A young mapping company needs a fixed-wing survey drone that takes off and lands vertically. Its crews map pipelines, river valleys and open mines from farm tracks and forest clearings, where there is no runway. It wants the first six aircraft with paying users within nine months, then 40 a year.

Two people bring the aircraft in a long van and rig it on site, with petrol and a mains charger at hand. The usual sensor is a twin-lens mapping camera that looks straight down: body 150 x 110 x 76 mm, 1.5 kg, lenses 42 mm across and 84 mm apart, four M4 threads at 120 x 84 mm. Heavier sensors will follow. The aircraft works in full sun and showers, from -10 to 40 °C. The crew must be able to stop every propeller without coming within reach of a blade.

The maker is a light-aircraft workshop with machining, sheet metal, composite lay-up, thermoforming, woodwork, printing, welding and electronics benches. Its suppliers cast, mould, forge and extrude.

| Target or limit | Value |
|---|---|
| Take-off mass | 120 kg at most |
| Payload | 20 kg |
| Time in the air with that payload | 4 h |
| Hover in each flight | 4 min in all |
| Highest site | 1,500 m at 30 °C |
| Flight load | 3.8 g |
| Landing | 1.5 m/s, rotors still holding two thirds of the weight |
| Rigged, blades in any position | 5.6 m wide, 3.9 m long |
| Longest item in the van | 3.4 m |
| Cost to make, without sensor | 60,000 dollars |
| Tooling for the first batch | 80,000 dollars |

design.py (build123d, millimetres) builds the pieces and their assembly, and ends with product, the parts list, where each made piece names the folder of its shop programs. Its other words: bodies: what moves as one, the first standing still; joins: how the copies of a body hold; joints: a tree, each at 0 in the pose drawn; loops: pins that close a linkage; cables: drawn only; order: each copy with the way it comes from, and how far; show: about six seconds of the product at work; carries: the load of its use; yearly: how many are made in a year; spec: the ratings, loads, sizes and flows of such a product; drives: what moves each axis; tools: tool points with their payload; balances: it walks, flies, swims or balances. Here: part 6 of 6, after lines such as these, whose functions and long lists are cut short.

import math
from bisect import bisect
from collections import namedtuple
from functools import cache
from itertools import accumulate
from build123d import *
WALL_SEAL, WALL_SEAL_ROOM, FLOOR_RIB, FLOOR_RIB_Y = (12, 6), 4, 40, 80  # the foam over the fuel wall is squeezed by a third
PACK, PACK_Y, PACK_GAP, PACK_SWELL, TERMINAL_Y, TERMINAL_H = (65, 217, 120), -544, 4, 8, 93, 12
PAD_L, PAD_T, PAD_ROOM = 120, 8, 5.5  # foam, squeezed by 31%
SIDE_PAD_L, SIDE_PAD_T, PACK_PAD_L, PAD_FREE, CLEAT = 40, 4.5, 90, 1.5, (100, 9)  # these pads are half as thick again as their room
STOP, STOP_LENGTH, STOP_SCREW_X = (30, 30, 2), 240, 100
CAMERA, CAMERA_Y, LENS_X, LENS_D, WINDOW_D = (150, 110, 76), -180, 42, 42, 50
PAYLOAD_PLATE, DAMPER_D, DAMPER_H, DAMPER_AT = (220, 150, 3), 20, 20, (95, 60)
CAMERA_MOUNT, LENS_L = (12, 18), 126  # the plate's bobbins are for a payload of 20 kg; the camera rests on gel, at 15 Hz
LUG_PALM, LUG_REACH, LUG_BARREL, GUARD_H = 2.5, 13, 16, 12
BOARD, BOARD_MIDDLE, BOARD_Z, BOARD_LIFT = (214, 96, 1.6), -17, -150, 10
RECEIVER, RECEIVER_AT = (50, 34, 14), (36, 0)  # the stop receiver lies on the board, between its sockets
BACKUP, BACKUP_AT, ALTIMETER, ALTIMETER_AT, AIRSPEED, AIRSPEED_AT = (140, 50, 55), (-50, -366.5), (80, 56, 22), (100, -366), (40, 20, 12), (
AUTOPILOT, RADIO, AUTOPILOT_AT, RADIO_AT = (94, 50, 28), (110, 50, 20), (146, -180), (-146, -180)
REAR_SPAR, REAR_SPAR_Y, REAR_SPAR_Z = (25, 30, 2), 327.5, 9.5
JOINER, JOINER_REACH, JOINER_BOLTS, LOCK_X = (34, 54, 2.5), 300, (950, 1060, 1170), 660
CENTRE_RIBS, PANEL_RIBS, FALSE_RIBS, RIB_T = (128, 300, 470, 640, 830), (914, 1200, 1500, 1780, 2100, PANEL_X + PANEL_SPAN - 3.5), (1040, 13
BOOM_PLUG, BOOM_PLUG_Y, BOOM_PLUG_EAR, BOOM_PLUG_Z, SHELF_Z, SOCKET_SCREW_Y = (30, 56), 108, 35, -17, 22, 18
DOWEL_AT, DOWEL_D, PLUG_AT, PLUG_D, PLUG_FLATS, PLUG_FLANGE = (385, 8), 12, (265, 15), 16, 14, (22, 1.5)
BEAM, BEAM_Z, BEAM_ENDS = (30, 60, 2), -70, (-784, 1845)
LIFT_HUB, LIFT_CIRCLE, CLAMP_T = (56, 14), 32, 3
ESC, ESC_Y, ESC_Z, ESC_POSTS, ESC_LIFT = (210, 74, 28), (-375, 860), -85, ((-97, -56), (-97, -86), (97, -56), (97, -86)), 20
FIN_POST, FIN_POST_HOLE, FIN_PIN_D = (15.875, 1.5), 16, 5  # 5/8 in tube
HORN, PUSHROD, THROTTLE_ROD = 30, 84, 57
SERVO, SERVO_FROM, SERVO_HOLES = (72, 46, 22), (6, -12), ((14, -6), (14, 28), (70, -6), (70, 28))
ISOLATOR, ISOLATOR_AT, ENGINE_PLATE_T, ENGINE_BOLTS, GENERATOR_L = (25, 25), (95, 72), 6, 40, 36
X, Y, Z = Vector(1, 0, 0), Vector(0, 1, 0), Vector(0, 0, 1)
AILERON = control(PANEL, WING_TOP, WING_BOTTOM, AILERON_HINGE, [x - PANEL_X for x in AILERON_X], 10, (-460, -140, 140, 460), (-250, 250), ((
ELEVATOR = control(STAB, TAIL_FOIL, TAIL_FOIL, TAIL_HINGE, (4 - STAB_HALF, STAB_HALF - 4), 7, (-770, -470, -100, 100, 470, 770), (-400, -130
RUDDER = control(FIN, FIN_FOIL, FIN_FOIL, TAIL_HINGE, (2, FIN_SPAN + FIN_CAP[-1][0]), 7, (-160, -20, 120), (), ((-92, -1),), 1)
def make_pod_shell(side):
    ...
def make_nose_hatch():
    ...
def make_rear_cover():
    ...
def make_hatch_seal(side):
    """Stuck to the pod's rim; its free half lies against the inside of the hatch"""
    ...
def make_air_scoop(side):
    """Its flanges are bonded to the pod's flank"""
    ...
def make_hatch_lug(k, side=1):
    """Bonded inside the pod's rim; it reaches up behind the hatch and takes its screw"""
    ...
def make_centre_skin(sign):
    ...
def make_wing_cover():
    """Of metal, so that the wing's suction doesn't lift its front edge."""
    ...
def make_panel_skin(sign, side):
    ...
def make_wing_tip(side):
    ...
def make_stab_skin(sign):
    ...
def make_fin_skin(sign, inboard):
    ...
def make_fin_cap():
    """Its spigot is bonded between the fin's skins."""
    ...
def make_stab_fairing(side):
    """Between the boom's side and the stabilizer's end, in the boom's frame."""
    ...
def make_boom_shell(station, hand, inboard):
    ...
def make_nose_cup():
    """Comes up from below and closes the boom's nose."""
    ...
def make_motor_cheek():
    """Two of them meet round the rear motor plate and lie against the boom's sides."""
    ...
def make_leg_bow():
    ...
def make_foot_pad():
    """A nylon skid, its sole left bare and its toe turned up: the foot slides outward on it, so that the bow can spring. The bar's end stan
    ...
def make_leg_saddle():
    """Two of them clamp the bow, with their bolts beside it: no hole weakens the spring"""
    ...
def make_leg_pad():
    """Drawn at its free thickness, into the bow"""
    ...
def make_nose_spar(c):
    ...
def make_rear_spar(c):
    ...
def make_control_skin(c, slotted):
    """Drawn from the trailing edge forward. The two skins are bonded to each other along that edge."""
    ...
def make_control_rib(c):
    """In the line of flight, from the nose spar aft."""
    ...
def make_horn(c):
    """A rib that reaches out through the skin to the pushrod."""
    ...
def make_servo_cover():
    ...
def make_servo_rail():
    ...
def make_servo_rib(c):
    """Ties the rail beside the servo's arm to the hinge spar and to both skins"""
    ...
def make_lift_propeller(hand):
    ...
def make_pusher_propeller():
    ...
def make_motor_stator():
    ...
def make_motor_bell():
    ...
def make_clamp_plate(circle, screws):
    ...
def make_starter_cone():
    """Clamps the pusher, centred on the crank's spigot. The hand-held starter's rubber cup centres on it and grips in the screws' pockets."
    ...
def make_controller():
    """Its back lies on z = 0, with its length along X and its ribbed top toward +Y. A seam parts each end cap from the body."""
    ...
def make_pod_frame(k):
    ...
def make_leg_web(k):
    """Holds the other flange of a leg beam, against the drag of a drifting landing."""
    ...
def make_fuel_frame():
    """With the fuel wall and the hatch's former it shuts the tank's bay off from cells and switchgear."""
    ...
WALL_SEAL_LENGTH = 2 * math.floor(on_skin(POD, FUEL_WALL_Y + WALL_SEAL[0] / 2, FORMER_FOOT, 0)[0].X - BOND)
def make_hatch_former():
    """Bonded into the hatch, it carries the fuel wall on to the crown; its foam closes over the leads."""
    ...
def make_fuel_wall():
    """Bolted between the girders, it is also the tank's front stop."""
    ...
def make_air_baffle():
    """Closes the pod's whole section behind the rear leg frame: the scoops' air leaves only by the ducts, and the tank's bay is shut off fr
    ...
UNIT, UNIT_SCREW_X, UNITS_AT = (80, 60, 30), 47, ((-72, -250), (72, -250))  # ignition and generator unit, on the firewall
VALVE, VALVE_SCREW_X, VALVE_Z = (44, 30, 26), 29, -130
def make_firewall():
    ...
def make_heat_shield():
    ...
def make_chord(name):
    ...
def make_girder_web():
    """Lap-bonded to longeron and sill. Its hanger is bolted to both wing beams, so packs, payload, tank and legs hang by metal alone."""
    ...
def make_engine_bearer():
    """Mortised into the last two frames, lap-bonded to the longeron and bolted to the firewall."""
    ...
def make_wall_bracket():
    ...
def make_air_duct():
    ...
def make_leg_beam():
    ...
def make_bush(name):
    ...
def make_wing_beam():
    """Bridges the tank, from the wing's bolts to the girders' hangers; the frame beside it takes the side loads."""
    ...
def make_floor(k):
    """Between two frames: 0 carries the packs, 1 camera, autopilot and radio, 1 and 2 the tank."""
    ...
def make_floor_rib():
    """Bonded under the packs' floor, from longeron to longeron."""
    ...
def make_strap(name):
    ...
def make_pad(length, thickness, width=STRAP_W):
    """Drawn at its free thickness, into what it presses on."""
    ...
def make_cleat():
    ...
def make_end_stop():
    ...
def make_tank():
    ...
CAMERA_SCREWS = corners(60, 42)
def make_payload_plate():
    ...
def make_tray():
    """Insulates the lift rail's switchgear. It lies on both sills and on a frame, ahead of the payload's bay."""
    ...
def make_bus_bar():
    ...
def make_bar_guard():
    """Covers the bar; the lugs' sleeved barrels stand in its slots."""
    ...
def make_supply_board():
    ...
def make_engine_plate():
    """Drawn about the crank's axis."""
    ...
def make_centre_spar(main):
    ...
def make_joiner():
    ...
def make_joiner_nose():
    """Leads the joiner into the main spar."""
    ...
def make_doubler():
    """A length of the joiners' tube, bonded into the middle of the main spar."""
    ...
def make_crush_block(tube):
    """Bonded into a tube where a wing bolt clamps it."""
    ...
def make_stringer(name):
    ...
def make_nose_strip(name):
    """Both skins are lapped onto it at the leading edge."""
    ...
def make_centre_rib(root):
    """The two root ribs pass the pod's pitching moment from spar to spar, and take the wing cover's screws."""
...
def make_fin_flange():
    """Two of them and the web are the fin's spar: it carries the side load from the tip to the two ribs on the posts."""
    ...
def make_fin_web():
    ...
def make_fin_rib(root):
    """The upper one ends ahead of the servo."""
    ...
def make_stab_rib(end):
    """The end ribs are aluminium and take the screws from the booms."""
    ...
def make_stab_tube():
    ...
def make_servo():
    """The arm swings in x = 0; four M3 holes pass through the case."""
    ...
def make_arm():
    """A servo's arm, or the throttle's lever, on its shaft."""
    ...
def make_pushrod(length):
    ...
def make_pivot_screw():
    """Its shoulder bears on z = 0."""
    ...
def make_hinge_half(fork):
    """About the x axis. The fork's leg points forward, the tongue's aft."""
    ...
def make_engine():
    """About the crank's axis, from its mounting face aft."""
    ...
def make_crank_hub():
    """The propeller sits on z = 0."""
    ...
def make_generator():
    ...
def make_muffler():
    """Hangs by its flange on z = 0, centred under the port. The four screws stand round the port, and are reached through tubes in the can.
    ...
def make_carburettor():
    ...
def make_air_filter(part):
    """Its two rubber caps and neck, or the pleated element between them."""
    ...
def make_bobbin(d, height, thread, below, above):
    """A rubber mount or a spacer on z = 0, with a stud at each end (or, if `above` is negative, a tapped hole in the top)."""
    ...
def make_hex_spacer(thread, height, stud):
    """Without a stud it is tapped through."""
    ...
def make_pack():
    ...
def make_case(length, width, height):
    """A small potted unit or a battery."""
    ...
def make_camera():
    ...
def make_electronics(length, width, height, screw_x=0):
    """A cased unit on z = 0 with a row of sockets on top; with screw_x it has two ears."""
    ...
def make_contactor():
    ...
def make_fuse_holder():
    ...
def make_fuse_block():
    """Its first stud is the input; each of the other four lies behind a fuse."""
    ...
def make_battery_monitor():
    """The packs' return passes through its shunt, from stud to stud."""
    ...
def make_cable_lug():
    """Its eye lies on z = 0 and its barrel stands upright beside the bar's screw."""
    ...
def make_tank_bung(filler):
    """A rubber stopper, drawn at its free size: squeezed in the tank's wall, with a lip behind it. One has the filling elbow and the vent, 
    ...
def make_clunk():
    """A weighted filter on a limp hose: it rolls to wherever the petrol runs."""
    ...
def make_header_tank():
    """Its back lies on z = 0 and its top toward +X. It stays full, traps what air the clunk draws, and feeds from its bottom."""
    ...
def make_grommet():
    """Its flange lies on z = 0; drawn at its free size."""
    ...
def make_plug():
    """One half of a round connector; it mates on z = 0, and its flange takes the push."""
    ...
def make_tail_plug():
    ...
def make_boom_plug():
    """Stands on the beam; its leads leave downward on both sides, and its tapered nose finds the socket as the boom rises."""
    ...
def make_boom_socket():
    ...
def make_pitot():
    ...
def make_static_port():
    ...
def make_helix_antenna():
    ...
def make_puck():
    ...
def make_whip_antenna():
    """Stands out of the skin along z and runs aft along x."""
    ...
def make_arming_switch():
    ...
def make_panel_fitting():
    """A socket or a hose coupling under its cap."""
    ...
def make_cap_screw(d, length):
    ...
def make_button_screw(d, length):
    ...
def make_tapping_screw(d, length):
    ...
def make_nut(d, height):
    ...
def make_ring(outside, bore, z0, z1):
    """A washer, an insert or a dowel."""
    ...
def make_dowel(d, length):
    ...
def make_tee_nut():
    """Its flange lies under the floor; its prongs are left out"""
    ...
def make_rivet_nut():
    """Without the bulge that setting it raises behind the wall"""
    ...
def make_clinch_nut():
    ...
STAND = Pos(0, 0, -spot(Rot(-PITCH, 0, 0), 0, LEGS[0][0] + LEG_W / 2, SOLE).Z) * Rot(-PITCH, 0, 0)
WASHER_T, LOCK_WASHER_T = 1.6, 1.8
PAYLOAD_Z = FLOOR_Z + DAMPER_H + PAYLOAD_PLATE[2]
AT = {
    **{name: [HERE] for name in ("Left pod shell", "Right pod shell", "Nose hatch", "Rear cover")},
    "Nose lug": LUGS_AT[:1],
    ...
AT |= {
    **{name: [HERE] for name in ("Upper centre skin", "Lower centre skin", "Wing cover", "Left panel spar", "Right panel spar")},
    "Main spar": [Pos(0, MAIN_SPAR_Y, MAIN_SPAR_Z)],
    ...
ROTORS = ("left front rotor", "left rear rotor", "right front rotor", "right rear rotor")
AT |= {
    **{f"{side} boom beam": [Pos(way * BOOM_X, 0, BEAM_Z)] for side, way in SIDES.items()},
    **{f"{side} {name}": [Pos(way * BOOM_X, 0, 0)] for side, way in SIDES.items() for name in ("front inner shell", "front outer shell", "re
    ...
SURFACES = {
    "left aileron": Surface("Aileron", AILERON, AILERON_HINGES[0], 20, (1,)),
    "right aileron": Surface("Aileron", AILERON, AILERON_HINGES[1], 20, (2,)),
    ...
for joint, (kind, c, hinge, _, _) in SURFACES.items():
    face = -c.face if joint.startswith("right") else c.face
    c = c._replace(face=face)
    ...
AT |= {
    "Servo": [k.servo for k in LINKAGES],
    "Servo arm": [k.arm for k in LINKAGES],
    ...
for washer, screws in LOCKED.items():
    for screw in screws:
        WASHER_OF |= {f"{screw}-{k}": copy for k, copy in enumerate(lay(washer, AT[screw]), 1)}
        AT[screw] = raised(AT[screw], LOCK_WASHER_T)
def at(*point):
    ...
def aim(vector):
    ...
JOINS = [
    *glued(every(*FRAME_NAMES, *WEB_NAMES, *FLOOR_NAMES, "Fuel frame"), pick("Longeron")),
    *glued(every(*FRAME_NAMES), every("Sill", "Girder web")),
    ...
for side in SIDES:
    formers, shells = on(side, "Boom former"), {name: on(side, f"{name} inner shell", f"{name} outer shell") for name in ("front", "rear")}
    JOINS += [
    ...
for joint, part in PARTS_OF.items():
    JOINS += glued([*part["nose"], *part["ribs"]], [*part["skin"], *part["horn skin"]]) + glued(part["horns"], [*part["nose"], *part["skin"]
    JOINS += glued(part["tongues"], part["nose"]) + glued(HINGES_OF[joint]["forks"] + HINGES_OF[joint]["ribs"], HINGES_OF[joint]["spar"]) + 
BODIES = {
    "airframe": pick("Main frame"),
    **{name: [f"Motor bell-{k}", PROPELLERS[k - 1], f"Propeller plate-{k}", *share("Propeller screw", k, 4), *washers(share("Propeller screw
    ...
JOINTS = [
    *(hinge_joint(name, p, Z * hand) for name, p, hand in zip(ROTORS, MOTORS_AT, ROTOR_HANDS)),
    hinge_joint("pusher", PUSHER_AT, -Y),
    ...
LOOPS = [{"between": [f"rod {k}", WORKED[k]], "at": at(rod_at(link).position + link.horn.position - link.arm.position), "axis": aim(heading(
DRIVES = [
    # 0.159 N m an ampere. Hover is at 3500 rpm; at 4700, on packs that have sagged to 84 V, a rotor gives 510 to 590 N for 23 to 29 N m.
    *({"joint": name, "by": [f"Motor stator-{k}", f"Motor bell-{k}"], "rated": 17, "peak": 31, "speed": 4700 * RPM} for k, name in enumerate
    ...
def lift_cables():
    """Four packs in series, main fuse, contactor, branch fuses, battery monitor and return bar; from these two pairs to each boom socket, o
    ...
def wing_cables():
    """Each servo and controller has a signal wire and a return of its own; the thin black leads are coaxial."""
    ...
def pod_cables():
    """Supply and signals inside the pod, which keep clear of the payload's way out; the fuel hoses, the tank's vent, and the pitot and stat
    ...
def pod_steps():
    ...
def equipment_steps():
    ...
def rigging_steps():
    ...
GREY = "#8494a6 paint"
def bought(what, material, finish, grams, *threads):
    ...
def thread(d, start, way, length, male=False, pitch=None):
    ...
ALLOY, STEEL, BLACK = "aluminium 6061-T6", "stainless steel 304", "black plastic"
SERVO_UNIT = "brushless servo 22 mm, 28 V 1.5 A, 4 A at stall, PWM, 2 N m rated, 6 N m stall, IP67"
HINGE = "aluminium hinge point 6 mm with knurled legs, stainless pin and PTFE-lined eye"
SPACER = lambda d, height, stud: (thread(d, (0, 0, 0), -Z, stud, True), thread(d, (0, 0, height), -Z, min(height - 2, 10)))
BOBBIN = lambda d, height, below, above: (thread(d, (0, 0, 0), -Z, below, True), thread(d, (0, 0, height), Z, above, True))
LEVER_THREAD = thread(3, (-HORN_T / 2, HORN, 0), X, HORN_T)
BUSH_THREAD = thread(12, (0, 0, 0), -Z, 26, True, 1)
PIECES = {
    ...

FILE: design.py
    "Pusher propeller": bought("laminated beech pusher propeller 30 x 14 in", "beech", "beech", 380),
    "Filler cap": bought("expanding tank stopper 25 mm with filling elbow and roll-over vent, rubber NBR", "rubber NBR", "black rubber", 24),
    "Fuel coupling": bought("dry-break fuelling coupling for a 6 mm bore hose, M12 bush, with earthing lug and cap", ALLOY, "aluminium", 25, BUSH_THREAD),
    "Fuel valve": bought("solenoid fuel shut-off valve, shut without current, 28 V 0.2 A", ALLOY, "aluminium", 70),
    "Fuel pickup": bought("expanding tank stopper 25 mm with feed nipples and ultrasonic level sensor, rubber NBR", "rubber NBR", "black rubber", 30),
    "Clunk": bought("weighted fuel clunk 22 mm with sintered filter", "brass C360", "brass", 35),
    "Header tank": bought("air-trap header tank 0.5 l for petrol, with felt pickup and bleed screw", "HDPE", "white plastic", 110),
    "Lift pack": bought("lithium polymer pack 6S 22.2 V 30 Ah, 25C and 40C for 10 s, with balancer, protection and thermistor", "PVC", "#23262b plastic", 3900),
    "Backup battery": bought("lithium-ion pack 7S 25.9 V 5 Ah with protection, thermistor and a 1 A charger on an input of its own", "PVC", "#23407a plastic", 720),
    "Main fuse": bought("fuse 500 A 125 V DC, 800 A for a minute, in its covered holder", "PA6-GF30", BLACK, 180),
    "Fuse block": bought("covered four-way fuse block with four bolt-down fuses 150 A 125 V DC", "PA6-GF30", BLACK, 260),
    "Battery monitor": bought("covered battery monitor 120 V, shunt 500 A and 1000 A for 20 s, with fused voltage lead, isolated serial output", "PA6-GF30", BLACK, 130),
    "Contactor": bought("sealed contactor 500 A 900 V DC, 1000 A for 20 s, with terminal boots, coil 28 V 0.2 A", "PA6-GF30", BLACK, 430),
    "Cable lug": bought("upright crimp lug M6 with insulating sleeve, 16 to 50 mm2", "copper", "tin", 14),
    "Master switch": bought("sealed locking master switch 28 V 20 A, M12 bush", "PA6-GF30", BLACK, 30, BUSH_THREAD),

    "Arming switch": bought("sealed locking arming switch 28 V 5 A, M12 bush", "PA6-GF30", "#c0281e plastic", 25, BUSH_THREAD),
    "Charge socket": bought("touch-proof power socket M12, S-coded, 250 V 12 A, with fused lead and cap", "PA6-GF30", BLACK, 25, BUSH_THREAD),
    "Autopilot": bought("autopilot with three inertial units, barometer and satellite receivers, two 5 V 1 A inputs, 14 PWM outputs, three analogue inputs, current-limited serial ports", ALLOY, "black paint", 160),
    "Radio": bought("data link radio 28 V 0.5 A, serial", ALLOY, "aluminium", 140),
    "Stop receiver": bought("radio stop receiver 28 V 0.1 A with aerial inside and hand transmitter, two separate contacts 28 V 2 A, closed at rest, opened on command only and held open until its supply is cut", "PA6-GF30", "#c0281e plastic", 40),
    "Radar altimeter": bought("radar altimeter 5 V 0.3 A, serial", "PC", BLACK, 100),
    "Airspeed sensor": bought("airspeed sensor with barometer, one pitot and two joined static nipples, 5 V 0.05 A, serial", "PC", BLACK, 15),
    "Pitot probe": bought("pitot probe 7 x 80", STEEL, "stainless steel", 15),
    "Static port": bought("flush static port 14 mm, with a nipple for 3 mm hose", ALLOY, GREY, 2),
    "Camera": bought("twin-lens mapping camera 28 V 1 A", ALLOY, "black paint", 1500, *(thread(4, (x, y, 0), Z, 10) for x, y in CAMERA_SCREWS)),
    "Damper": bought("rubber bobbin mount 20 x 20, 55 Shore, 68 N/mm, M4 studs", STEEL, "black rubber", 16, *BOBBIN(4, DAMPER_H, 8, 10)),
    "Camera mount": bought("silicone gel bobbin mount 12 x 18, 3.5 N/mm, M4 studs", STEEL, "light grey rubber", 6, *BOBBIN(4, CAMERA_MOUNT[1], 10, 6)),
    "Helix antenna": bought("helical satellite antenna 20 x 75, M6 stud", "PC", BLACK, 25, thread(6, (0, 0, 0), -Z, 7, True)),
    "Satellite puck": bought("satellite antenna puck 54 mm with compass, self-adhesive", "PC", "white plastic", 45),
    "Whip antenna": bought("cranked data link antenna, M6 stud", "PC", BLACK, 25, thread(6, (0, 0, 0), -Z, 9, True)),
    "Boom socket": bought("floating blind-mate socket, four 200 A and ten 5 A contacts, keyed", "PA6-GF30", BLACK, 70, *(thread(4, (0, way * SOCKET_SCREW_Y, SHELF_Z - BOOM_PLUG_Z), -Z, 9) for way in (1, -1))),
    "Boom plug": bought("blind-mate plug, four 200 A and ten 5 A contacts, keyed", "PA6-GF30", BLACK, 70),
    **{name: bought("latching round connector 16 mm, socket and plug, four poles 5 A, keyed", "PA6-GF30", BLACK, 6) for name in ("Tail socket", "Tail plug")},
    "Wing socket": bought("floating round socket 16 mm, four poles 5 A, keyed", "PA6-GF30", BLACK, 6),
    "Panel plug": bought("floating round plug 16 mm, four poles 5 A, keyed", "PA6-GF30", BLACK, 6),
    "Servo": bought(SERVO_UNIT, ALLOY, "black paint", 160, *(thread(3, (x, y, SERVO[2] / 2), -Z, SERVO[2]) for x, y in SERVO_HOLES)),
    "Servo arm": bought(SERVO_UNIT, ALLOY, "aluminium", 8, LEVER_THREAD),
    "Pushrod": bought("M3 pushrod with two bronze-bushed rod ends, 84 between eyes", STEEL, "steel", 10),
    "Throttle rod": bought("M3 pushrod with two bronze-bushed rod ends, 57 between eyes", STEEL, "steel", 8),
    "Pivot screw": bought("hardened shoulder screw 4 x 6, M3", "alloy steel 42CrMo4", "blackened steel", 2, thread(3, (0, 0, 0), -Z, 4, True)),
    "Hinge fork": bought(HINGE, "aluminium 7075-T6", "aluminium", 2.1),
    "Hinge tongue": bought(HINGE, "aluminium 7075-T6", "aluminium", 1.8),
    "Controller post": bought("hexagon spacer M4 x 20, male and female", STEEL, "steel", 6, *SPACER(4, ESC_LIFT, 10)),
    "Guard post": bought("insulating hexagon spacer M4 x 12, male and female, steel inserts", "PA6-GF30", "white plastic", 3, *SPACER(4, GUARD_H, 17)),
    "Board spacer": bought("hexagon spacer M3 x 10, tapped through", "brass C360", "brass", 2, thread(3, (0, 0, BOARD_LIFT), -Z, BOARD_LIFT)),
}


if __name__ == "__main__":
    assembly = Compound(children=[
        *[STAND * p * make_pod_shell(1) for p in AT["Left pod shell"]],  # Left pod shell
        *[STAND * p * make_pod_shell(-1) for p in AT["Right pod shell"]],  # Right pod shell
        *[STAND * p * make_nose_hatch() for p in AT["Nose hatch"]],  # Nose hatch
        *[STAND * p * make_rear_cover() for p in AT["Rear cover"]],  # Rear cover
        *[STAND * p * make_hatch_lug(0) for p in AT["Nose lug"]],  # Nose lug
        *[STAND * p * make_hatch_lug(1) for p in AT["Left front lug"]],  # Left front lug
        *[STAND * p * make_hatch_lug(1, -1) for p in AT["Right front lug"]],  # Right front lug
        *[STAND * p * make_hatch_lug(2) for p in AT["Left rear lug"]],  # Left rear lug
        *[STAND * p * make_hatch_lug(2, -1) for p in AT["Right rear lug"]],  # Right rear lug
        *[STAND * p * make_hatch_lug(3) for p in AT["Left cover lug"]],  # Left cover lug
        *[STAND * p * make_hatch_lug(3, -1) for p in AT["Right cover lug"]],  # Right cover lug
        *[STAND * p * make_ring(5, 4, -6, 0) for p in AT["Lug insert"]],  # Lug insert
        *[STAND * p * make_button_screw(4, 10) for p in AT["Hatch screw"]],  # Hatch screw
        *[STAND * p * make_hatch_seal(1) for p in AT["Left hatch seal"]],  # Left hatch seal
        *[STAND * p * make_hatch_seal(-1) for p in AT["Right hatch seal"]],  # Right hatch seal
        *[STAND * p * make_air_scoop(1) for p in AT["Left air scoop"]],  # Left air scoop
        *[STAND * p * make_air_scoop(-1) for p in AT["Right air scoop"]],  # Right air scoop
        *[STAND * p * make_pod_frame(0) for p in AT["Nose frame"]],  # Nose frame
        *[STAND * p * make_pod_frame(1) for p in AT["Front leg frame"]],  # Front leg frame
        *[STAND * p * make_pod_frame(2) for p in AT["Main frame"]],  # Main frame
        *[STAND * p * make_pod_frame(3) for p in AT["Rear spar frame"]],  # Rear spar frame
        *[STAND * p * make_pod_frame(4) for p in AT["Rear leg frame"]],  # Rear leg frame
        *[STAND * p * make_firewall() for p in AT["Firewall"]],  # Firewall
        *[STAND * p * make_heat_shield() for p in AT["Heat shield"]],  # Heat shield
        *[STAND * p * make_chord("Longeron") for p in AT["Longeron"]],  # Longeron
        *[STAND * p * make_chord("Sill") for p in AT["Sill"]],  # Sill
        *[STAND * p * make_rivet_nut() for p in AT["Chord nut"]],  # Chord nut
        *[STAND * p * make_girder_web() for p in AT["Girder web"]],  # Girder web
        *[STAND * p * make_engine_bearer() for p in AT["Engine bearer"]],  # Engine bearer
        *[STAND * p * make_fuel_frame() for p in AT["Fuel frame"]],  # Fuel frame
        *[STAND * p * make_fuel_wall() for p in AT["Fuel wall"]],  # Fuel wall
        *[STAND * p * make_hatch_former() for p in AT["Hatch former"]],  # Hatch former
        *[STAND * p * make_pad(WALL_SEAL_LENGTH, WALL_SEAL[1], WALL_SEAL[0]) for p in AT["Wall seal"]],  # Wall seal
        *[STAND * p * make_wall_bracket() for p in AT["Wall bracket"]],  # Wall bracket
        *[STAND * p * make_button_screw(4, 20) for p in AT["Firewall screw"]],  # Firewall screw
        *[STAND * p * make_button_screw(4, 16) for p in AT["Fuel wall screw"]],  # Fuel wall screw
        *[STAND * p * make_nut(4, 5) for p in AT["Wall nut"]],  # Wall nut
        *[STAND * p * make_button_screw(4, 12) for p in AT["Bracket screw"]],  # Bracket screw
        *[STAND * p * make_nut(4, 5) for p in AT["Bracket nut"]],  # Bracket nut
        *[STAND * p * make_air_baffle() for p in AT["Air baffle"]],  # Air baffle
        *[STAND * p * make_air_duct() for p in AT["Air duct"]],  # Air duct
        *[STAND * p * make_leg_beam() for p in AT["Leg beam"]],  # Leg beam
        *[STAND * p * make_leg_web(0) for p in AT["Front leg web"]],  # Front leg web
        *[STAND * p * make_leg_web(1) for p in AT["Rear leg web"]],  # Rear leg web
        *[STAND * p * make_cap_screw(6, 25) for p in AT["Leg beam screw"]],  # Leg beam screw
        *[STAND * p * make_ring(12, 6.4, 0, WASHER_T) for p in AT["Leg beam washer"]],  # Leg beam washer
        *[STAND * p * make_nut(6, 7) for p in AT["Leg beam nut"]],  # Leg beam nut
        *[STAND * p * make_clinch_nut() for p in AT["Leg clinch nut"]],  # Leg clinch nut
        *[STAND * p * make_bush("leg spacer") for p in AT["Leg spacer"]],  # Leg spacer
        *[STAND * p * make_leg_bow() for p in AT["Leg bow"]],  # Leg bow
        *[STAND * p * make_leg_saddle() for p in AT["Leg saddle"]],  # Leg saddle
        *[STAND * p * make_leg_pad() for p in AT["Leg pad"]],  # Leg pad
        *[STAND * p * make_bush("clamp sleeve") for p in AT["Clamp sleeve"]],  # Clamp sleeve
        *[STAND * p * make_button_screw(6, 60) for p in AT["Leg screw"]],  # Leg screw
        *[STAND * p * make_foot_pad() for p in AT["Foot pad"]],  # Foot pad
        *[STAND * p * make_button_screw(4, 10) for p in AT["Foot screw"]],  # Foot screw
        *[STAND * p * make_wing_beam() for p in AT["Wing beam"]],  # Wing beam
        *[STAND * p * make_ring(12, 6.4, 0, WASHER_T) for p in AT["Seat washer"]],  # Seat washer
        *[STAND * p * make_cap_screw(6, 25) for p in AT["Seat screw"]],  # Seat screw
        *[STAND * p * make_ring(12, 6.4, 0, WASHER_T) for p in AT["Hanger washer"]],  # Hanger washer
        *[STAND * p * make_cap_screw(6, 20) for p in AT["Hanger screw"]],  # Hanger screw
        *[STAND * p * make_floor(0) for p in AT["Battery floor"]],  # Battery floor
        *[STAND * p * make_floor(1) for p in AT["Payload floor"]],  # Payload floor
        *[STAND * p * make_floor(2) for p in AT["Tank floor"]],  # Tank floor
        *[STAND * p * make_tee_nut() for p in AT["Floor insert"]],  # Floor insert
        *[STAND * p * make_floor_rib() for p in AT["Floor rib"]],  # Floor rib
        *[STAND * p * make_pack() for p in AT["Lift pack"]],  # Lift pack
        *[STAND * p * make_strap("pack") for p in AT["Pack strap"]],  # Pack strap
        *[STAND * p * make_strap("tank") for p in AT["Tank strap"]],  # Tank strap
        *[STAND * p * make_strap("backup") for p in AT["Backup strap"]],  # Backup strap
        *[STAND * p * make_pad(PAD_L, PAD_T) for p in AT["Strap pad"]],  # Strap pad
        *[STAND * p * make_pad(SIDE_PAD_L, SIDE_PAD_T) for p in AT["Side pad"]],  # Side pad
        *[STAND * p * make_pad(PACK_PAD_L, PACK_SWELL * PAD_FREE) for p in AT["Pack pad"]],  # Pack pad
        *[STAND * p * make_pad(PACK_PAD_L, PACK_GAP * PAD_FREE) for p in AT["Pack spacer"]],  # Pack spacer
        *[STAND * p * make_pad(STOP_LENGTH, SIDE_PAD_T) for p in AT["Stop pad"]],  # Stop pad
        *[STAND * p * make_cleat() for p in AT["Backup cleat"]],  # Backup cleat
        *[STAND * p * make_button_screw(4, 16) for p in AT["Pack screw"]],  # Pack screw
        *[STAND * p * make_button_screw(4, 10) for p in AT["Strap screw"]],  # Strap screw
        *[STAND * p * make_end_stop() for p in AT["End stop"]],  # End stop
        *[STAND * p * make_button_screw(4, 10) for p in AT["Stop screw"]],  # Stop screw
        *[STAND * p * make_tank() for p in AT["Fuel tank"]],  # Fuel tank
        *[STAND * p * make_tank_bung(True) for p in AT["Filler cap"]],  # Filler cap
        *[STAND * p * make_tank_bung(False) for p in AT["Fuel pickup"]],  # Fuel pickup
        *[STAND * p * make_clunk() for p in AT["Clunk"]],  # Clunk
        *[STAND * p * make_header_tank() for p in AT["Header tank"]],  # Header tank
        *[STAND * p * make_button_screw(4, 20) for p in AT["Header screw"]],  # Header screw
        *[STAND * p * make_nut(4, 5) for p in AT["Header nut"]],  # Header nut
        *[STAND * p * make_bobbin(DAMPER_D, DAMPER_H, 4, 8, 10) for p in AT["Damper"]],  # Damper
        *[STAND * p * make_nut(4, 5) for p in AT["Damper nut"]],  # Damper nut
        *[STAND * p * make_payload_plate() for p in AT["Payload plate"]],  # Payload plate
        *[STAND * p * make_camera() for p in AT["Camera"]],  # Camera
        *[STAND * p * make_bobbin(*CAMERA_MOUNT, 4, 10, 6) for p in AT["Camera mount"]],  # Camera mount
        *[STAND * p * make_nut(4, 5) for p in AT["Camera nut"]],  # Camera nut
        *[STAND * p * make_tray() for p in AT["Tray"]],  # Tray
        *[STAND * p * make_cap_screw(4, 12) for p in AT["Tray screw"]],  # Tray screw
        *[STAND * p * make_bus_bar() for p in AT["Bus bar"]],  # Bus bar
        *[STAND * p * make_cable_lug() for p in AT["Cable lug"]],  # Cable lug
        *[STAND * p * make_button_screw(6, 8) for p in AT["Lug screw"]],  # Lug screw
        *[STAND * p * make_contactor() for p in AT["Contactor"]],  # Contactor
        *[STAND * p * make_fuse_holder() for p in AT["Main fuse"]],  # Main fuse
        *[STAND * p * make_fuse_block() for p in AT["Fuse block"]],  # Fuse block
        *[STAND * p * make_battery_monitor() for p in AT["Battery monitor"]],  # Battery monitor
        *[STAND * p * make_cap_screw(4, 16) for p in AT["Power screw"]],  # Power screw
        *[STAND * p * make_hex_spacer(4, GUARD_H, 17) for p in AT["Guard post"]],  # Guard post
        *[STAND * p * make_bar_guard() for p in AT["Bar guard"]],  # Bar guard
        *[STAND * p * make_button_screw(4, 12) for p in AT["Guard screw"]],  # Guard screw
        *[STAND * p * make_nut(4, 5) for p in AT["Power nut"]],  # Power nut
        *[STAND * p * make_hex_spacer(3, BOARD_LIFT, 0) for p in AT["Board spacer"]],  # Board spacer
        *[STAND * p * make_button_screw(3, 10) for p in AT["Spacer screw"]],  # Spacer screw
        *[STAND * p * make_supply_board() for p in AT["Supply board"]],  # Supply board
        *[STAND * p * make_case(*RECEIVER) for p in AT["Stop receiver"]],  # Stop receiver
        *[STAND * p * make_button_screw(3, 6) for p in AT["Board screw"]],  # Board screw
        *[STAND * p * make_electronics(*AUTOPILOT) for p in AT["Autopilot"]],  # Autopilot
        *[STAND * p * make_electronics(*RADIO) for p in AT["Radio"]],  # Radio
        *[STAND * p * make_case(*BACKUP) for p in AT["Backup battery"]],  # Backup battery
        *[STAND * p * make_case(*ALTIMETER) for p in AT["Radar altimeter"]],  # Radar altimeter
        *[STAND * p * make_case(*AIRSPEED) for p in AT["Airspeed sensor"]],  # Airspeed sensor
        *[STAND * p * make_bush("pitot bush") for p in AT["Pitot bush"]],  # Pitot bush
        *[STAND * p * make_pitot() for p in AT["Pitot probe"]],  # Pitot probe
        *[STAND * p * make_static_port() for p in AT["Static port"]],  # Static port
        *[STAND * p * make_whip_antenna() for p in AT["Whip antenna"]],  # Whip antenna
        *[STAND * p * make_nut(6, 3) for p in AT["Whip nut"]],  # Whip nut
        *[STAND * p * make_arming_switch() for p in AT["Arming switch"]],  # Arming switch
        *[STAND * p * make_arming_switch() for p in AT["Master switch"]],  # Master switch
        *[STAND * p * make_panel_fitting() for p in AT["Charge socket"]],  # Charge socket
        *[STAND * p * make_panel_fitting() for p in AT["Fuel coupling"]],  # Fuel coupling
        *[STAND * p * make_nut(12, 6) for p in AT["Switch nut"]],  # Switch nut
        *[STAND * p * make_electronics(*UNIT, UNIT_SCREW_X) for p in AT["Generator unit"]],  # Generator unit
        *[STAND * p * make_electronics(*UNIT, UNIT_SCREW_X) for p in AT["Ignition unit"]],  # Ignition unit
        *[STAND * p * make_electronics(*VALVE, VALVE_SCREW_X) for p in AT["Fuel valve"]],  # Fuel valve
        *[STAND * p * make_tapping_screw(4.2, 13) for p in AT["Unit screw"]],  # Unit screw
        *[STAND * p * make_grommet() for p in AT["Grommet"]],  # Grommet
        *[STAND * p * make_bobbin(*ISOLATOR, 6, 23, 15) for p in AT["Isolator"]],  # Isolator
        *[STAND * p * make_ring(12, 6.4, 0, WASHER_T) for p in AT["Isolator washer"]],  # Isolator washer
        *[STAND * p * make_nut(6, 7) for p in AT["Firewall nut"]],  # Firewall nut
        *[STAND * p * make_nut(6, 7) for p in AT["Engine nut"]],  # Engine nut
        *[STAND * p * make_engine_plate() for p in AT["Engine plate"]],  # Engine plate
        *[STAND * p * make_generator() for p in AT["Generator"]],  # Generator
        *[STAND * p * make_engine() for p in AT["Engine"]],  # Engine
        *[STAND * p * make_crank_hub() for p in AT["Crank hub"]],  # Crank hub
        *[STAND * p * make_cap_screw(6, 55) for p in AT["Engine screw"]],  # Engine screw
        *[STAND * p * make_muffler() for p in AT["Muffler"]],  # Muffler
        *[STAND * p * make_cap_screw(5, 14) for p in AT["Muffler screw"]],  # Muffler screw
        *[STAND * p * make_carburettor() for p in AT["Carburettor"]],  # Carburettor
        *[STAND * p * make_cap_screw(4, 12) for p in AT["Carburettor screw"]],  # Carburettor screw
        *[STAND * p * make_air_filter("caps") for p in AT["Air filter"]],  # Air filter
        *[STAND * p * make_air_filter("element") for p in AT["Filter element"]],  # Filter element
        *[STAND * p * make_pusher_propeller() for p in AT["Pusher propeller"]],  # Pusher propeller
        *[STAND * p * make_starter_cone() for p in AT["Starter cone"]],  # Starter cone
        *[STAND * p * make_cap_screw(5, 45) for p in AT["Pusher screw"]],  # Pusher screw
        *[STAND * p * make_centre_skin(1) for p in AT["Upper centre skin"]],  # Upper centre skin
        *[STAND * p * make_centre_skin(-1) for p in AT["Lower centre skin"]],  # Lower centre skin
        *[STAND * p * make_wing_cover() for p in AT["Wing cover"]],  # Wing cover
        *[STAND * p * make_button_screw(3, 8) for p in AT["Wing cover screw"]],  # Wing cover screw
        *[STAND * p * make_centre_spar(True) for p in AT["Main spar"]],  # Main spar
        *[STAND * p * make_centre_spar(False) for p in AT["Rear spar"]],  # Rear spar
        *[STAND * p * make_doubler() for p in AT["Doubler"]],  # Doubler
        *[STAND * p * make_crush_block(JOINER) for p in AT["Main block"]],  # Main block
        *[STAND * p * make_crush_block(REAR_SPAR) for p in AT["Rear block"]],  # Rear block
        *[STAND * p * make_bush("main spacer") for p in AT["Main spacer"]],  # Main spacer
        *[STAND * p * make_bush("rear spacer") for p in AT["Rear spacer"]],  # Rear spacer
        *[STAND * p * make_ring(16, 8.4, 0, WASHER_T) for p in AT["Wing washer"]],  # Wing washer
        *[STAND * p * make_button_screw(8, 90) for p in AT["Main wing bolt"]],  # Main wing bolt
        *[STAND * p * make_button_screw(8, 70) for p in AT["Rear wing bolt"]],  # Rear wing bolt
        *[STAND * p * make_centre_rib(True) for p in AT["Root rib"]],  # Root rib
        *[STAND * p * make_centre_rib(False) for p in AT["Centre rib"]],  # Centre rib
        *[STAND * p * make_boom_rib(True) for p in AT["Inner boom rib"]],  # Inner boom rib
        *[STAND * p * make_boom_rib(False) for p in AT["Outer boom rib"]],  # Outer boom rib
        *[STAND * p * make_clinch_nut() for p in AT["Boom clinch nut"]],  # Boom clinch nut
        *[STAND * p * make_cap_screw(6, 45) for p in AT["Boom screw"]],  # Boom screw
        *[STAND * p * make_end_rib() for p in AT["End rib"]],  # End rib
        *[STAND * p * make_plug() for p in AT["Wing socket"]],  # Wing socket
        *[STAND * p * make_plug() for p in AT["Panel plug"]],  # Panel plug
        *[STAND * p * make_socket_shelf() for p in AT["Socket shelf"]],  # Socket shelf
        *[STAND * p * make_boom_socket() for p in AT["Boom socket"]],  # Boom socket
        *[STAND * p * make_cap_screw(4, 12) for p in AT["Socket screw"]],  # Socket screw
        *[STAND * p * make_stringer("Centre") for p in AT["Centre stringer"]],  # Centre stringer
        *[STAND * p * make_stringer("Panel") for p in AT["Panel stringer"]],  # Panel stringer
        *[STAND * p * make_stringer("Short") for p in AT["Short stringer"]],  # Short stringer
        *[STAND * p * make_nose_strip("Centre") for p in AT["Centre nose strip"]],  # Centre nose strip
        *[STAND * p * make_nose_strip("Panel") for p in AT["Panel nose strip"]],  # Panel nose strip
        *[STAND * p * make_antenna_plate() for p in AT["Antenna plate"]],  # Antenna plate
        *[STAND * p * make_helix_antenna() for p in AT["Helix antenna"]],  # Helix antenna
        *[STAND * p * make_puck_wedge() for p in AT["Puck wedge"]],  # Puck wedge
        *[STAND * p * make_puck() for p in AT["Satellite puck"]],  # Satellite puck
        *[STAND * p * make_joiner() for p in AT["Joiner"]],  # Joiner
        *[STAND * p * make_joiner_nose() for p in AT["Joiner nose"]],  # Joiner nose
        *[STAND * p * make_cap_screw(6, 16) for p in AT["Joiner screw"]],  # Joiner screw
        *[STAND * p * make_nut(6, 7) for p in AT["Joiner nut"]],  # Joiner nut
        *[STAND * p * make_clinch_nut() for p in AT["Joiner clinch nut"]],  # Joiner clinch nut
        *[STAND * p * make_button_screw(6, 12) for p in AT["Lock screw"]],  # Lock screw
        *[STAND * p * make_dowel(DOWEL_D, 30) for p in AT["Dowel"]],  # Dowel
        *[STAND * p * make_panel_spar(1) for p in AT["Left panel spar"]],  # Left panel spar
        *[STAND * p * make_panel_spar(-1) for p in AT["Right panel spar"]],  # Right panel spar
        *[STAND * p * make_panel_rib(PANEL_RIBS[0]) for p in AT["Panel rib A"]],  # Panel rib A
        *[STAND * p * make_panel_rib(PANEL_RIBS[1]) for p in AT["Panel rib B"]],  # Panel rib B
        *[STAND * p * make_panel_rib(PANEL_RIBS[2]) for p in AT["Panel rib C"]],  # Panel rib C
        *[STAND * p * make_panel_rib(PANEL_RIBS[3]) for p in AT["Panel rib D"]],  # Panel rib D
        *[STAND * p * make_panel_rib(PANEL_RIBS[4]) for p in AT["Panel rib E"]],  # Panel rib E
        *[STAND * p * make_panel_rib(PANEL_RIBS[5]) for p in AT["Panel rib F"]],  # Panel rib F
        *[STAND * p * make_panel_rib(FALSE_RIBS[0]) for p in AT["False rib A"]],  # False rib A
        *[STAND * p * make_panel_rib(FALSE_RIBS[1]) for p in AT["False rib B"]],  # False rib B
        *[STAND * p * make_panel_rib(FALSE_RIBS[2]) for p in AT["False rib C"]],  # False rib C
        *[STAND * p * make_panel_skin(1, 1) for p in AT["Left upper panel skin"]],  # Left upper panel skin
        *[STAND * p * make_panel_skin(-1, 1) for p in AT["Left lower panel skin"]],  # Left lower panel skin
        *[STAND * p * make_panel_skin(1, -1) for p in AT["Right upper panel skin"]],  # Right upper panel skin
        *[STAND * p * make_panel_skin(-1, -1) for p in AT["Right lower panel skin"]],  # Right lower panel skin
        *[STAND * p * make_wing_tip(1) for p in AT["Left wing tip"]],  # Left wing tip
        *[STAND * p * make_wing_tip(-1) for p in AT["Right wing tip"]],  # Right wing tip
        *[STAND * p * make_boom_beam(1) for p in AT["Left boom beam"]],  # Left boom beam
        *[STAND * p * make_boom_beam(-1) for p in AT["Right boom beam"]],  # Right boom beam
        *[STAND * p * make_boom_shell(0, -1, True) for p in AT["Left front inner shell"]],  # Left front inner shell
        *[STAND * p * make_boom_shell(0, 1, False) for p in AT["Left front outer shell"]],  # Left front outer shell
        *[STAND * p * make_boom_shell(1, -1, True) for p in AT["Left rear inner shell"]],  # Left rear inner shell
        *[STAND * p * make_boom_shell(1, 1, False) for p in AT["Left rear outer shell"]],  # Left rear outer shell
        *[STAND * p * make_boom_shell(0, 1, True) for p in AT["Right front inner shell"]],  # Right front inner shell
        *[STAND * p * make_boom_shell(0, -1, False) for p in AT["Right front outer shell"]],  # Right front outer shell
        *[STAND * p * make_boom_shell(1, 1, True) for p in AT["Right rear inner shell"]],  # Right rear inner shell
        *[STAND * p * make_boom_shell(1, -1, False) for p in AT["Right rear outer shell"]],  # Right rear outer shell
        *[STAND * p * make_stab_fairing(1) for p in AT["Left stabilizer fairing"]],  # Left stabilizer fairing
        *[STAND * p * make_stab_fairing(-1) for p in AT["Right stabilizer fairing"]],  # Right stabilizer fairing
        *[STAND * p * make_bush("boom sleeve") for p in AT["Boom sleeve"]],  # Boom sleeve
        *[STAND * p * make_bush("stabilizer sleeve") for p in AT["Stabilizer sleeve"]],  # Stabilizer sleeve
        *[STAND * p * make_boom_former() for p in AT["Boom former"]],  # Boom former
        *[STAND * p * make_boom_plug() for p in AT["Boom plug"]],  # Boom plug
        *[STAND * p * make_rivet_nut() for p in AT["Plug nut"]],  # Plug nut
        *[STAND * p * make_cap_screw(4, 12) for p in AT["Plug screw"]],  # Plug screw
        *[STAND * p * make_motor_angle() for p in AT["Motor angle"]],  # Motor angle
        *[STAND * p * make_cap_screw(6, 50) for p in AT["Angle screw"]],  # Angle screw
        *[STAND * p * make_nut(6, 7) for p in AT["Angle nut"]],  # Angle nut
        *[STAND * p * make_motor_plate() for p in AT["Motor plate"]],  # Motor plate
        *[STAND * p * make_motor_stator() for p in AT["Motor stator"]],  # Motor stator
        *[STAND * p * make_motor_bell() for p in AT["Motor bell"]],  # Motor bell
        *[STAND * p * make_cap_screw(6, 25) for p in AT["Motor screw"]],  # Motor screw
        *[STAND * p * make_lift_propeller(1) for p in AT["Anticlockwise propeller"]],  # Anticlockwise propeller
        *[STAND * p * make_lift_propeller(-1) for p in AT["Clockwise propeller"]],  # Clockwise propeller
        *[STAND * p * make_clamp_plate(LIFT_CIRCLE, 4) for p in AT["Propeller plate"]],  # Propeller plate
        *[STAND * p * make_cap_screw(5, 25) for p in AT["Propeller screw"]],  # Propeller screw
        *[STAND * p * make_nose_cup() for p in AT["Nose cup"]],  # Nose cup
        *[STAND * p * make_motor_cheek() for p in AT["Motor cheek"]],  # Motor cheek
        *[STAND * p * make_button_screw(3, 10) for p in AT["Fairing screw"]],  # Fairing screw
        *[STAND * p * make_rivet_nut() for p in AT["Rivet nut"]],  # Rivet nut
        *[STAND * p * make_hex_spacer(4, ESC_LIFT, 10) for p in AT["Controller post"]],  # Controller post
        *[STAND * p * make_controller() for p in AT["Motor controller"]],  # Motor controller
        *[STAND * p * make_button_screw(4, 10) for p in AT["Controller screw"]],  # Controller screw
        *[STAND * p * make_fin_seat() for p in AT["Fin seat"]],  # Fin seat
        *[STAND * p * make_fin_post() for p in AT["Fin post"]],  # Fin post
        *[STAND * p * make_dowel(FIN_PIN_D, BEAM[0]) for p in AT["Fin pin"]],  # Fin pin
        *[STAND * p * make_bush("fin spacer") for p in AT["Fin spacer"]],  # Fin spacer
        *[STAND * p * make_button_screw(5, 50) for p in AT["Fin screw"]],  # Fin screw
        *[STAND * p * make_nut(5, 6.2) for p in AT["Fin nut"]],  # Fin nut
        *[STAND * p * make_fin_rib(True) for p in AT["Fin root rib"]],  # Fin root rib
        *[STAND * p * make_fin_rib(False) for p in AT["Fin rib"]],  # Fin rib
        *[STAND * p * make_fin_flange() for p in AT["Fin flange"]],  # Fin flange
        *[STAND * p * make_fin_web() for p in AT["Fin web"]],  # Fin web
        *[STAND * p * make_nose_strip("Fin") for p in AT["Fin nose strip"]],  # Fin nose strip
        *[STAND * p * make_fin_skin(1, True) for p in AT["Left inner fin skin"]],  # Left inner fin skin
        *[STAND * p * make_fin_skin(-1, False) for p in AT["Left outer fin skin"]],  # Left outer fin skin
        *[STAND * p * make_fin_skin(-1, True) for p in AT["Right inner fin skin"]],  # Right inner fin skin
        *[STAND * p * make_fin_skin(1, False) for p in AT["Right outer fin skin"]],  # Right outer fin skin
        *[STAND * p * make_fin_cap() for p in AT["Fin cap"]],  # Fin cap
        *[STAND * p * make_stab_skin(1) for p in AT["Upper stabilizer skin"]],  # Upper stabilizer skin
        *[STAND * p * make_stab_skin(-1) for p in AT["Lower stabilizer skin"]],  # Lower stabilizer skin
        *[STAND * p * make_stab_tube() for p in AT["Stabilizer tube"]],  # Stabilizer tube
        *[STAND * p * make_stab_rib(False) for p in AT["Stabilizer rib"]],  # Stabilizer rib
        *[STAND * p * make_stringer("Stabilizer") for p in AT["Stabilizer stringer"]],  # Stabilizer stringer
        *[STAND * p * make_stringer("Middle") for p in AT["Middle stringer"]],  # Middle stringer
        *[STAND * p * make_stringer("End") for p in AT["End stringer"]],  # End stringer
        *[STAND * p * make_nose_strip("Stabilizer") for p in AT["Stabilizer nose strip"]],  # Stabilizer nose strip
        *[STAND * p * make_stab_rib(True) for p in AT["Stabilizer end rib"]],  # Stabilizer end rib
        *[STAND * p * make_cap_screw(6, 70) for p in AT["Stabilizer screw"]],  # Stabilizer screw
        *[STAND * p * make_plug() for p in AT["Tail socket"]],  # Tail socket
        *[STAND * p * make_tail_plug() for p in AT["Tail plug"]],  # Tail plug
        *[STAND * p * make_rear_spar(AILERON) for p in AT["Aileron hinge spar"]],  # Aileron hinge spar
        *[STAND * p * make_nose_spar(AILERON) for p in AT["Aileron nose"]],  # Aileron nose
        *[STAND * p * make_control_rib(AILERON) for p in AT["Aileron rib"]],  # Aileron rib
        *[STAND * p * make_horn(AILERON) for p in AT["Aileron horn"]],  # Aileron horn
        *[STAND * p * make_control_skin(AILERON, False) for p in AT["Aileron skin"]],  # Aileron skin
        *[STAND * p * make_control_skin(AILERON, True) for p in AT["Aileron horn skin"]],  # Aileron horn skin
        *[STAND * p * make_rear_spar(ELEVATOR) for p in AT["Elevator hinge spar"]],  # Elevator hinge spar
        *[STAND * p * make_nose_spar(ELEVATOR) for p in AT["Elevator nose"]],  # Elevator nose
        *[STAND * p * make_control_rib(ELEVATOR) for p in AT["Elevator rib"]],  # Elevator rib
        *[STAND * p * make_horn(ELEVATOR) for p in AT["Elevator horn"]],  # Elevator horn
        *[STAND * p * make_control_skin(ELEVATOR, False) for p in AT["Elevator skin"]],  # Elevator skin
        *[STAND * p * make_control_skin(ELEVATOR, True) for p in AT["Elevator horn skin"]],  # Elevator horn skin

        *[STAND * p * make_rear_spar(RUDDER) for p in AT["Rudder hinge spar"]],  # Rudder hinge spar
        *[STAND * p * make_nose_spar(RUDDER) for p in AT["Rudder nose"]],  # Rudder nose
        *[STAND * p * make_control_rib(RUDDER) for p in AT["Rudder rib"]],  # Rudder rib
        *[STAND * p * make_horn(RUDDER) for p in AT["Rudder horn"]],  # Rudder horn
        *[STAND * p * make_control_skin(RUDDER, False) for p in AT["Rudder skin"]],  # Rudder skin
        *[STAND * p * make_control_skin(RUDDER, True) for p in AT["Rudder horn skin"]],  # Rudder horn skin
        *[STAND * p * make_hinge_half(True) for p in AT["Hinge fork"]],  # Hinge fork
        *[STAND * p * make_hinge_half(False) for p in AT["Hinge tongue"]],  # Hinge tongue
        *[STAND * p * make_servo() for p in AT["Servo"]],  # Servo
        *[STAND * p * make_arm() for p in AT["Servo arm"]],  # Servo arm
        *[STAND * p * make_arm() for p in AT["Throttle lever"]],  # Throttle lever
        *[STAND * p * make_pushrod(PUSHROD) for p in AT["Pushrod"]],  # Pushrod
        *[STAND * p * make_pushrod(THROTTLE_ROD) for p in AT["Throttle rod"]],  # Throttle rod
        *[STAND * p * make_pivot_screw() for p in AT["Pivot screw"]],  # Pivot screw
        *[STAND * p * make_servo_cover() for p in AT["Servo cover"]],  # Servo cover
        *[STAND * p * make_button_screw(3, 10) for p in AT["Servo screw"]],  # Servo screw
        *[STAND * p * make_cap_screw(3, 16) for p in AT["Throttle servo screw"]],  # Throttle servo screw
        *[STAND * p * make_servo_rail() for p in AT["Servo rail"]],  # Servo rail
        *[STAND * p * make_servo_rib(AILERON) for p in AT["Aileron servo rib"]],  # Aileron servo rib
        *[STAND * p * make_servo_rib(ELEVATOR) for p in AT["Elevator servo rib"]],  # Elevator servo rib
        *[STAND * p * make_servo_rib(RUDDER) for p in AT["Rudder servo rib"]],  # Rudder servo rib
        *[STAND * p * make_tapping_screw(2.9, 9.5) for p in AT["Rail screw"]],  # Rail screw
        *[STAND * p * make_ring(9, 5.4, 0, LOCK_WASHER_T) for p in AT["Small lock washer"]],  # Small lock washer
        *[STAND * p * make_ring(13.5, 6.5, 0, LOCK_WASHER_T) for p in AT["Lock washer"]],  # Lock washer
    ])

ROTORS_UP = lambda turns: {name: 360 * turns for name in ROTORS}

product = {
    "name": "Twin-boom VTOL fixed-wing survey drone",
    "yearly": 40,
    "pieces": PIECES,
    "bodies": BODIES,
    "joins": JOINS,
    "joints": JOINTS,
    "loops": LOOPS,
    "drives": DRIVES,
    "tools": [{"on": "Payload plate-1", "at": at(0, CAMERA_Y, PAYLOAD_Z), "payload_kg": 20}],
    "balances": True,
    "carries": [{"on": ["Payload plate-1"], "newtons": 200}],
    # Lift rail: four packs in series, 88.8 V, 280 A in hover and 800 A for seconds; 50 mm2 to main fuse, contactor, fuse block and return bar. It is charged through the socket in the pod's side.
    #   Each lift motor: its own 150 A fuse, a 16 mm2 pair through the boom's blind-mate plug, a 200 A controller, three 10 mm2 phases. It has no brake or encoder.
    #   The battery monitor's shunt lies in the packs' return, and its fused lead on the main fuse; it reports volts, amperes and charge left to the autopilot, which lands while a fifth remains.
    # Avionics rail: 28 V, 18 A from generator and generator unit, or through the master switch from the backup pack. Each has a 20 A fuse and then an ideal diode of its own, so neither can feed a short in the other.
    #   The generator's suppressor and the backup's charging lead lie ahead of its diode; the rail's capacitor has a fuse of its own. Three dividers report generator, backup and rail to the autopilot.
    #   Each of the seven servos, the radio and the camera: a fuse of its own. Aileron leads part at the wing's plugs, tail leads at the boom's plug, the elevator's also at the stabilizer.
    #   The wing's leads lie over the fuel wall, and come away with the wing once their lugs and plugs are undone under the hatch.
    # Autopilot rails: two of 5 V 1 A, each from its own fuse and converter. Altimeter, airspeed sensor, compass, battery monitor and level sensor hang on the autopilot's current-limited ports.
    # Signals: no shared bus. Each controller and servo has its own PWM wire from the autopilot; radio and camera have a serial lead each, the antennas coaxial ones.
    # Stop: two circuits that share no fuse, plug or switch. Lift: fuse, arming switch 1, contactor coil, transistor. Engine: fuse, arming switch 2, ignition unit and fuel valve, transistor.
    #   Either switch cuts its drives by itself. The transistors conduct only on the autopilot's command, so the crew arms and stops by radio, from outside the discs.
    #   The stop receiver has a fuse of its own and, through the board's tracks, a separate contact in series in each circuit. Its hand transmitter needs neither data link nor autopilot.
    #   The engine is started on the ground with a hand-held starter on the pusher's cone, with the lift rail dead.
    "cables": [*lift_cables(), *wing_cables(), *pod_cables()],
    "order": [*pod_steps(), *equipment_steps(), *rigging_steps()],
    "show": [
        {"move": {"left aileron": 20, "right aileron": 20, "elevator": 25, "left rudder": 25, "right rudder": 25}, "seconds": 0.8},
        {"move": {"left aileron": -20, "right aileron": -20, "elevator": -25, "left rudder": -25, "right rudder": -25, "throttle": -30}, "seconds": 0.8},
        {"move": {**{joint: 0 for joint in SURFACES}, **ROTORS_UP(3)}, "seconds": 1.5, "steady": True},
        {"move": {**ROTORS_UP(6), "pusher": 1080, "throttle": 35, "elevator": 8}, "seconds": 1.5, "steady": True},
        {"move": {"pusher": 2880, "left aileron": 10, "right aileron": 10, "elevator": -6, "left rudder": 8, "right rudder": 8}, "seconds": 1.5, "steady": True},
    ],
    # In sheet and aluminium it weighs 93 kg and its cables 5 more
    # That leaves 22 kg of the 120, so payload trades against fuel: 6 kg with a full tank, the whole 20 kg with under 3 litres.
    # The airframe is rated for 3.8 g in flight, and the legs for 1.5 m/s with the rotors holding two thirds of the weight.
    "spec": {
        "grams": 83000,
        "size": [5025, 3350, 945],
        "volts": 88.8,
        "watts": 25000,
        "loads": [{"on": "Motor plate-1", "newtons": 550, "way": aim(Z)}, {"on": "Engine plate-1", "newtons": 500, "way": aim(-Y)}],
    },
}
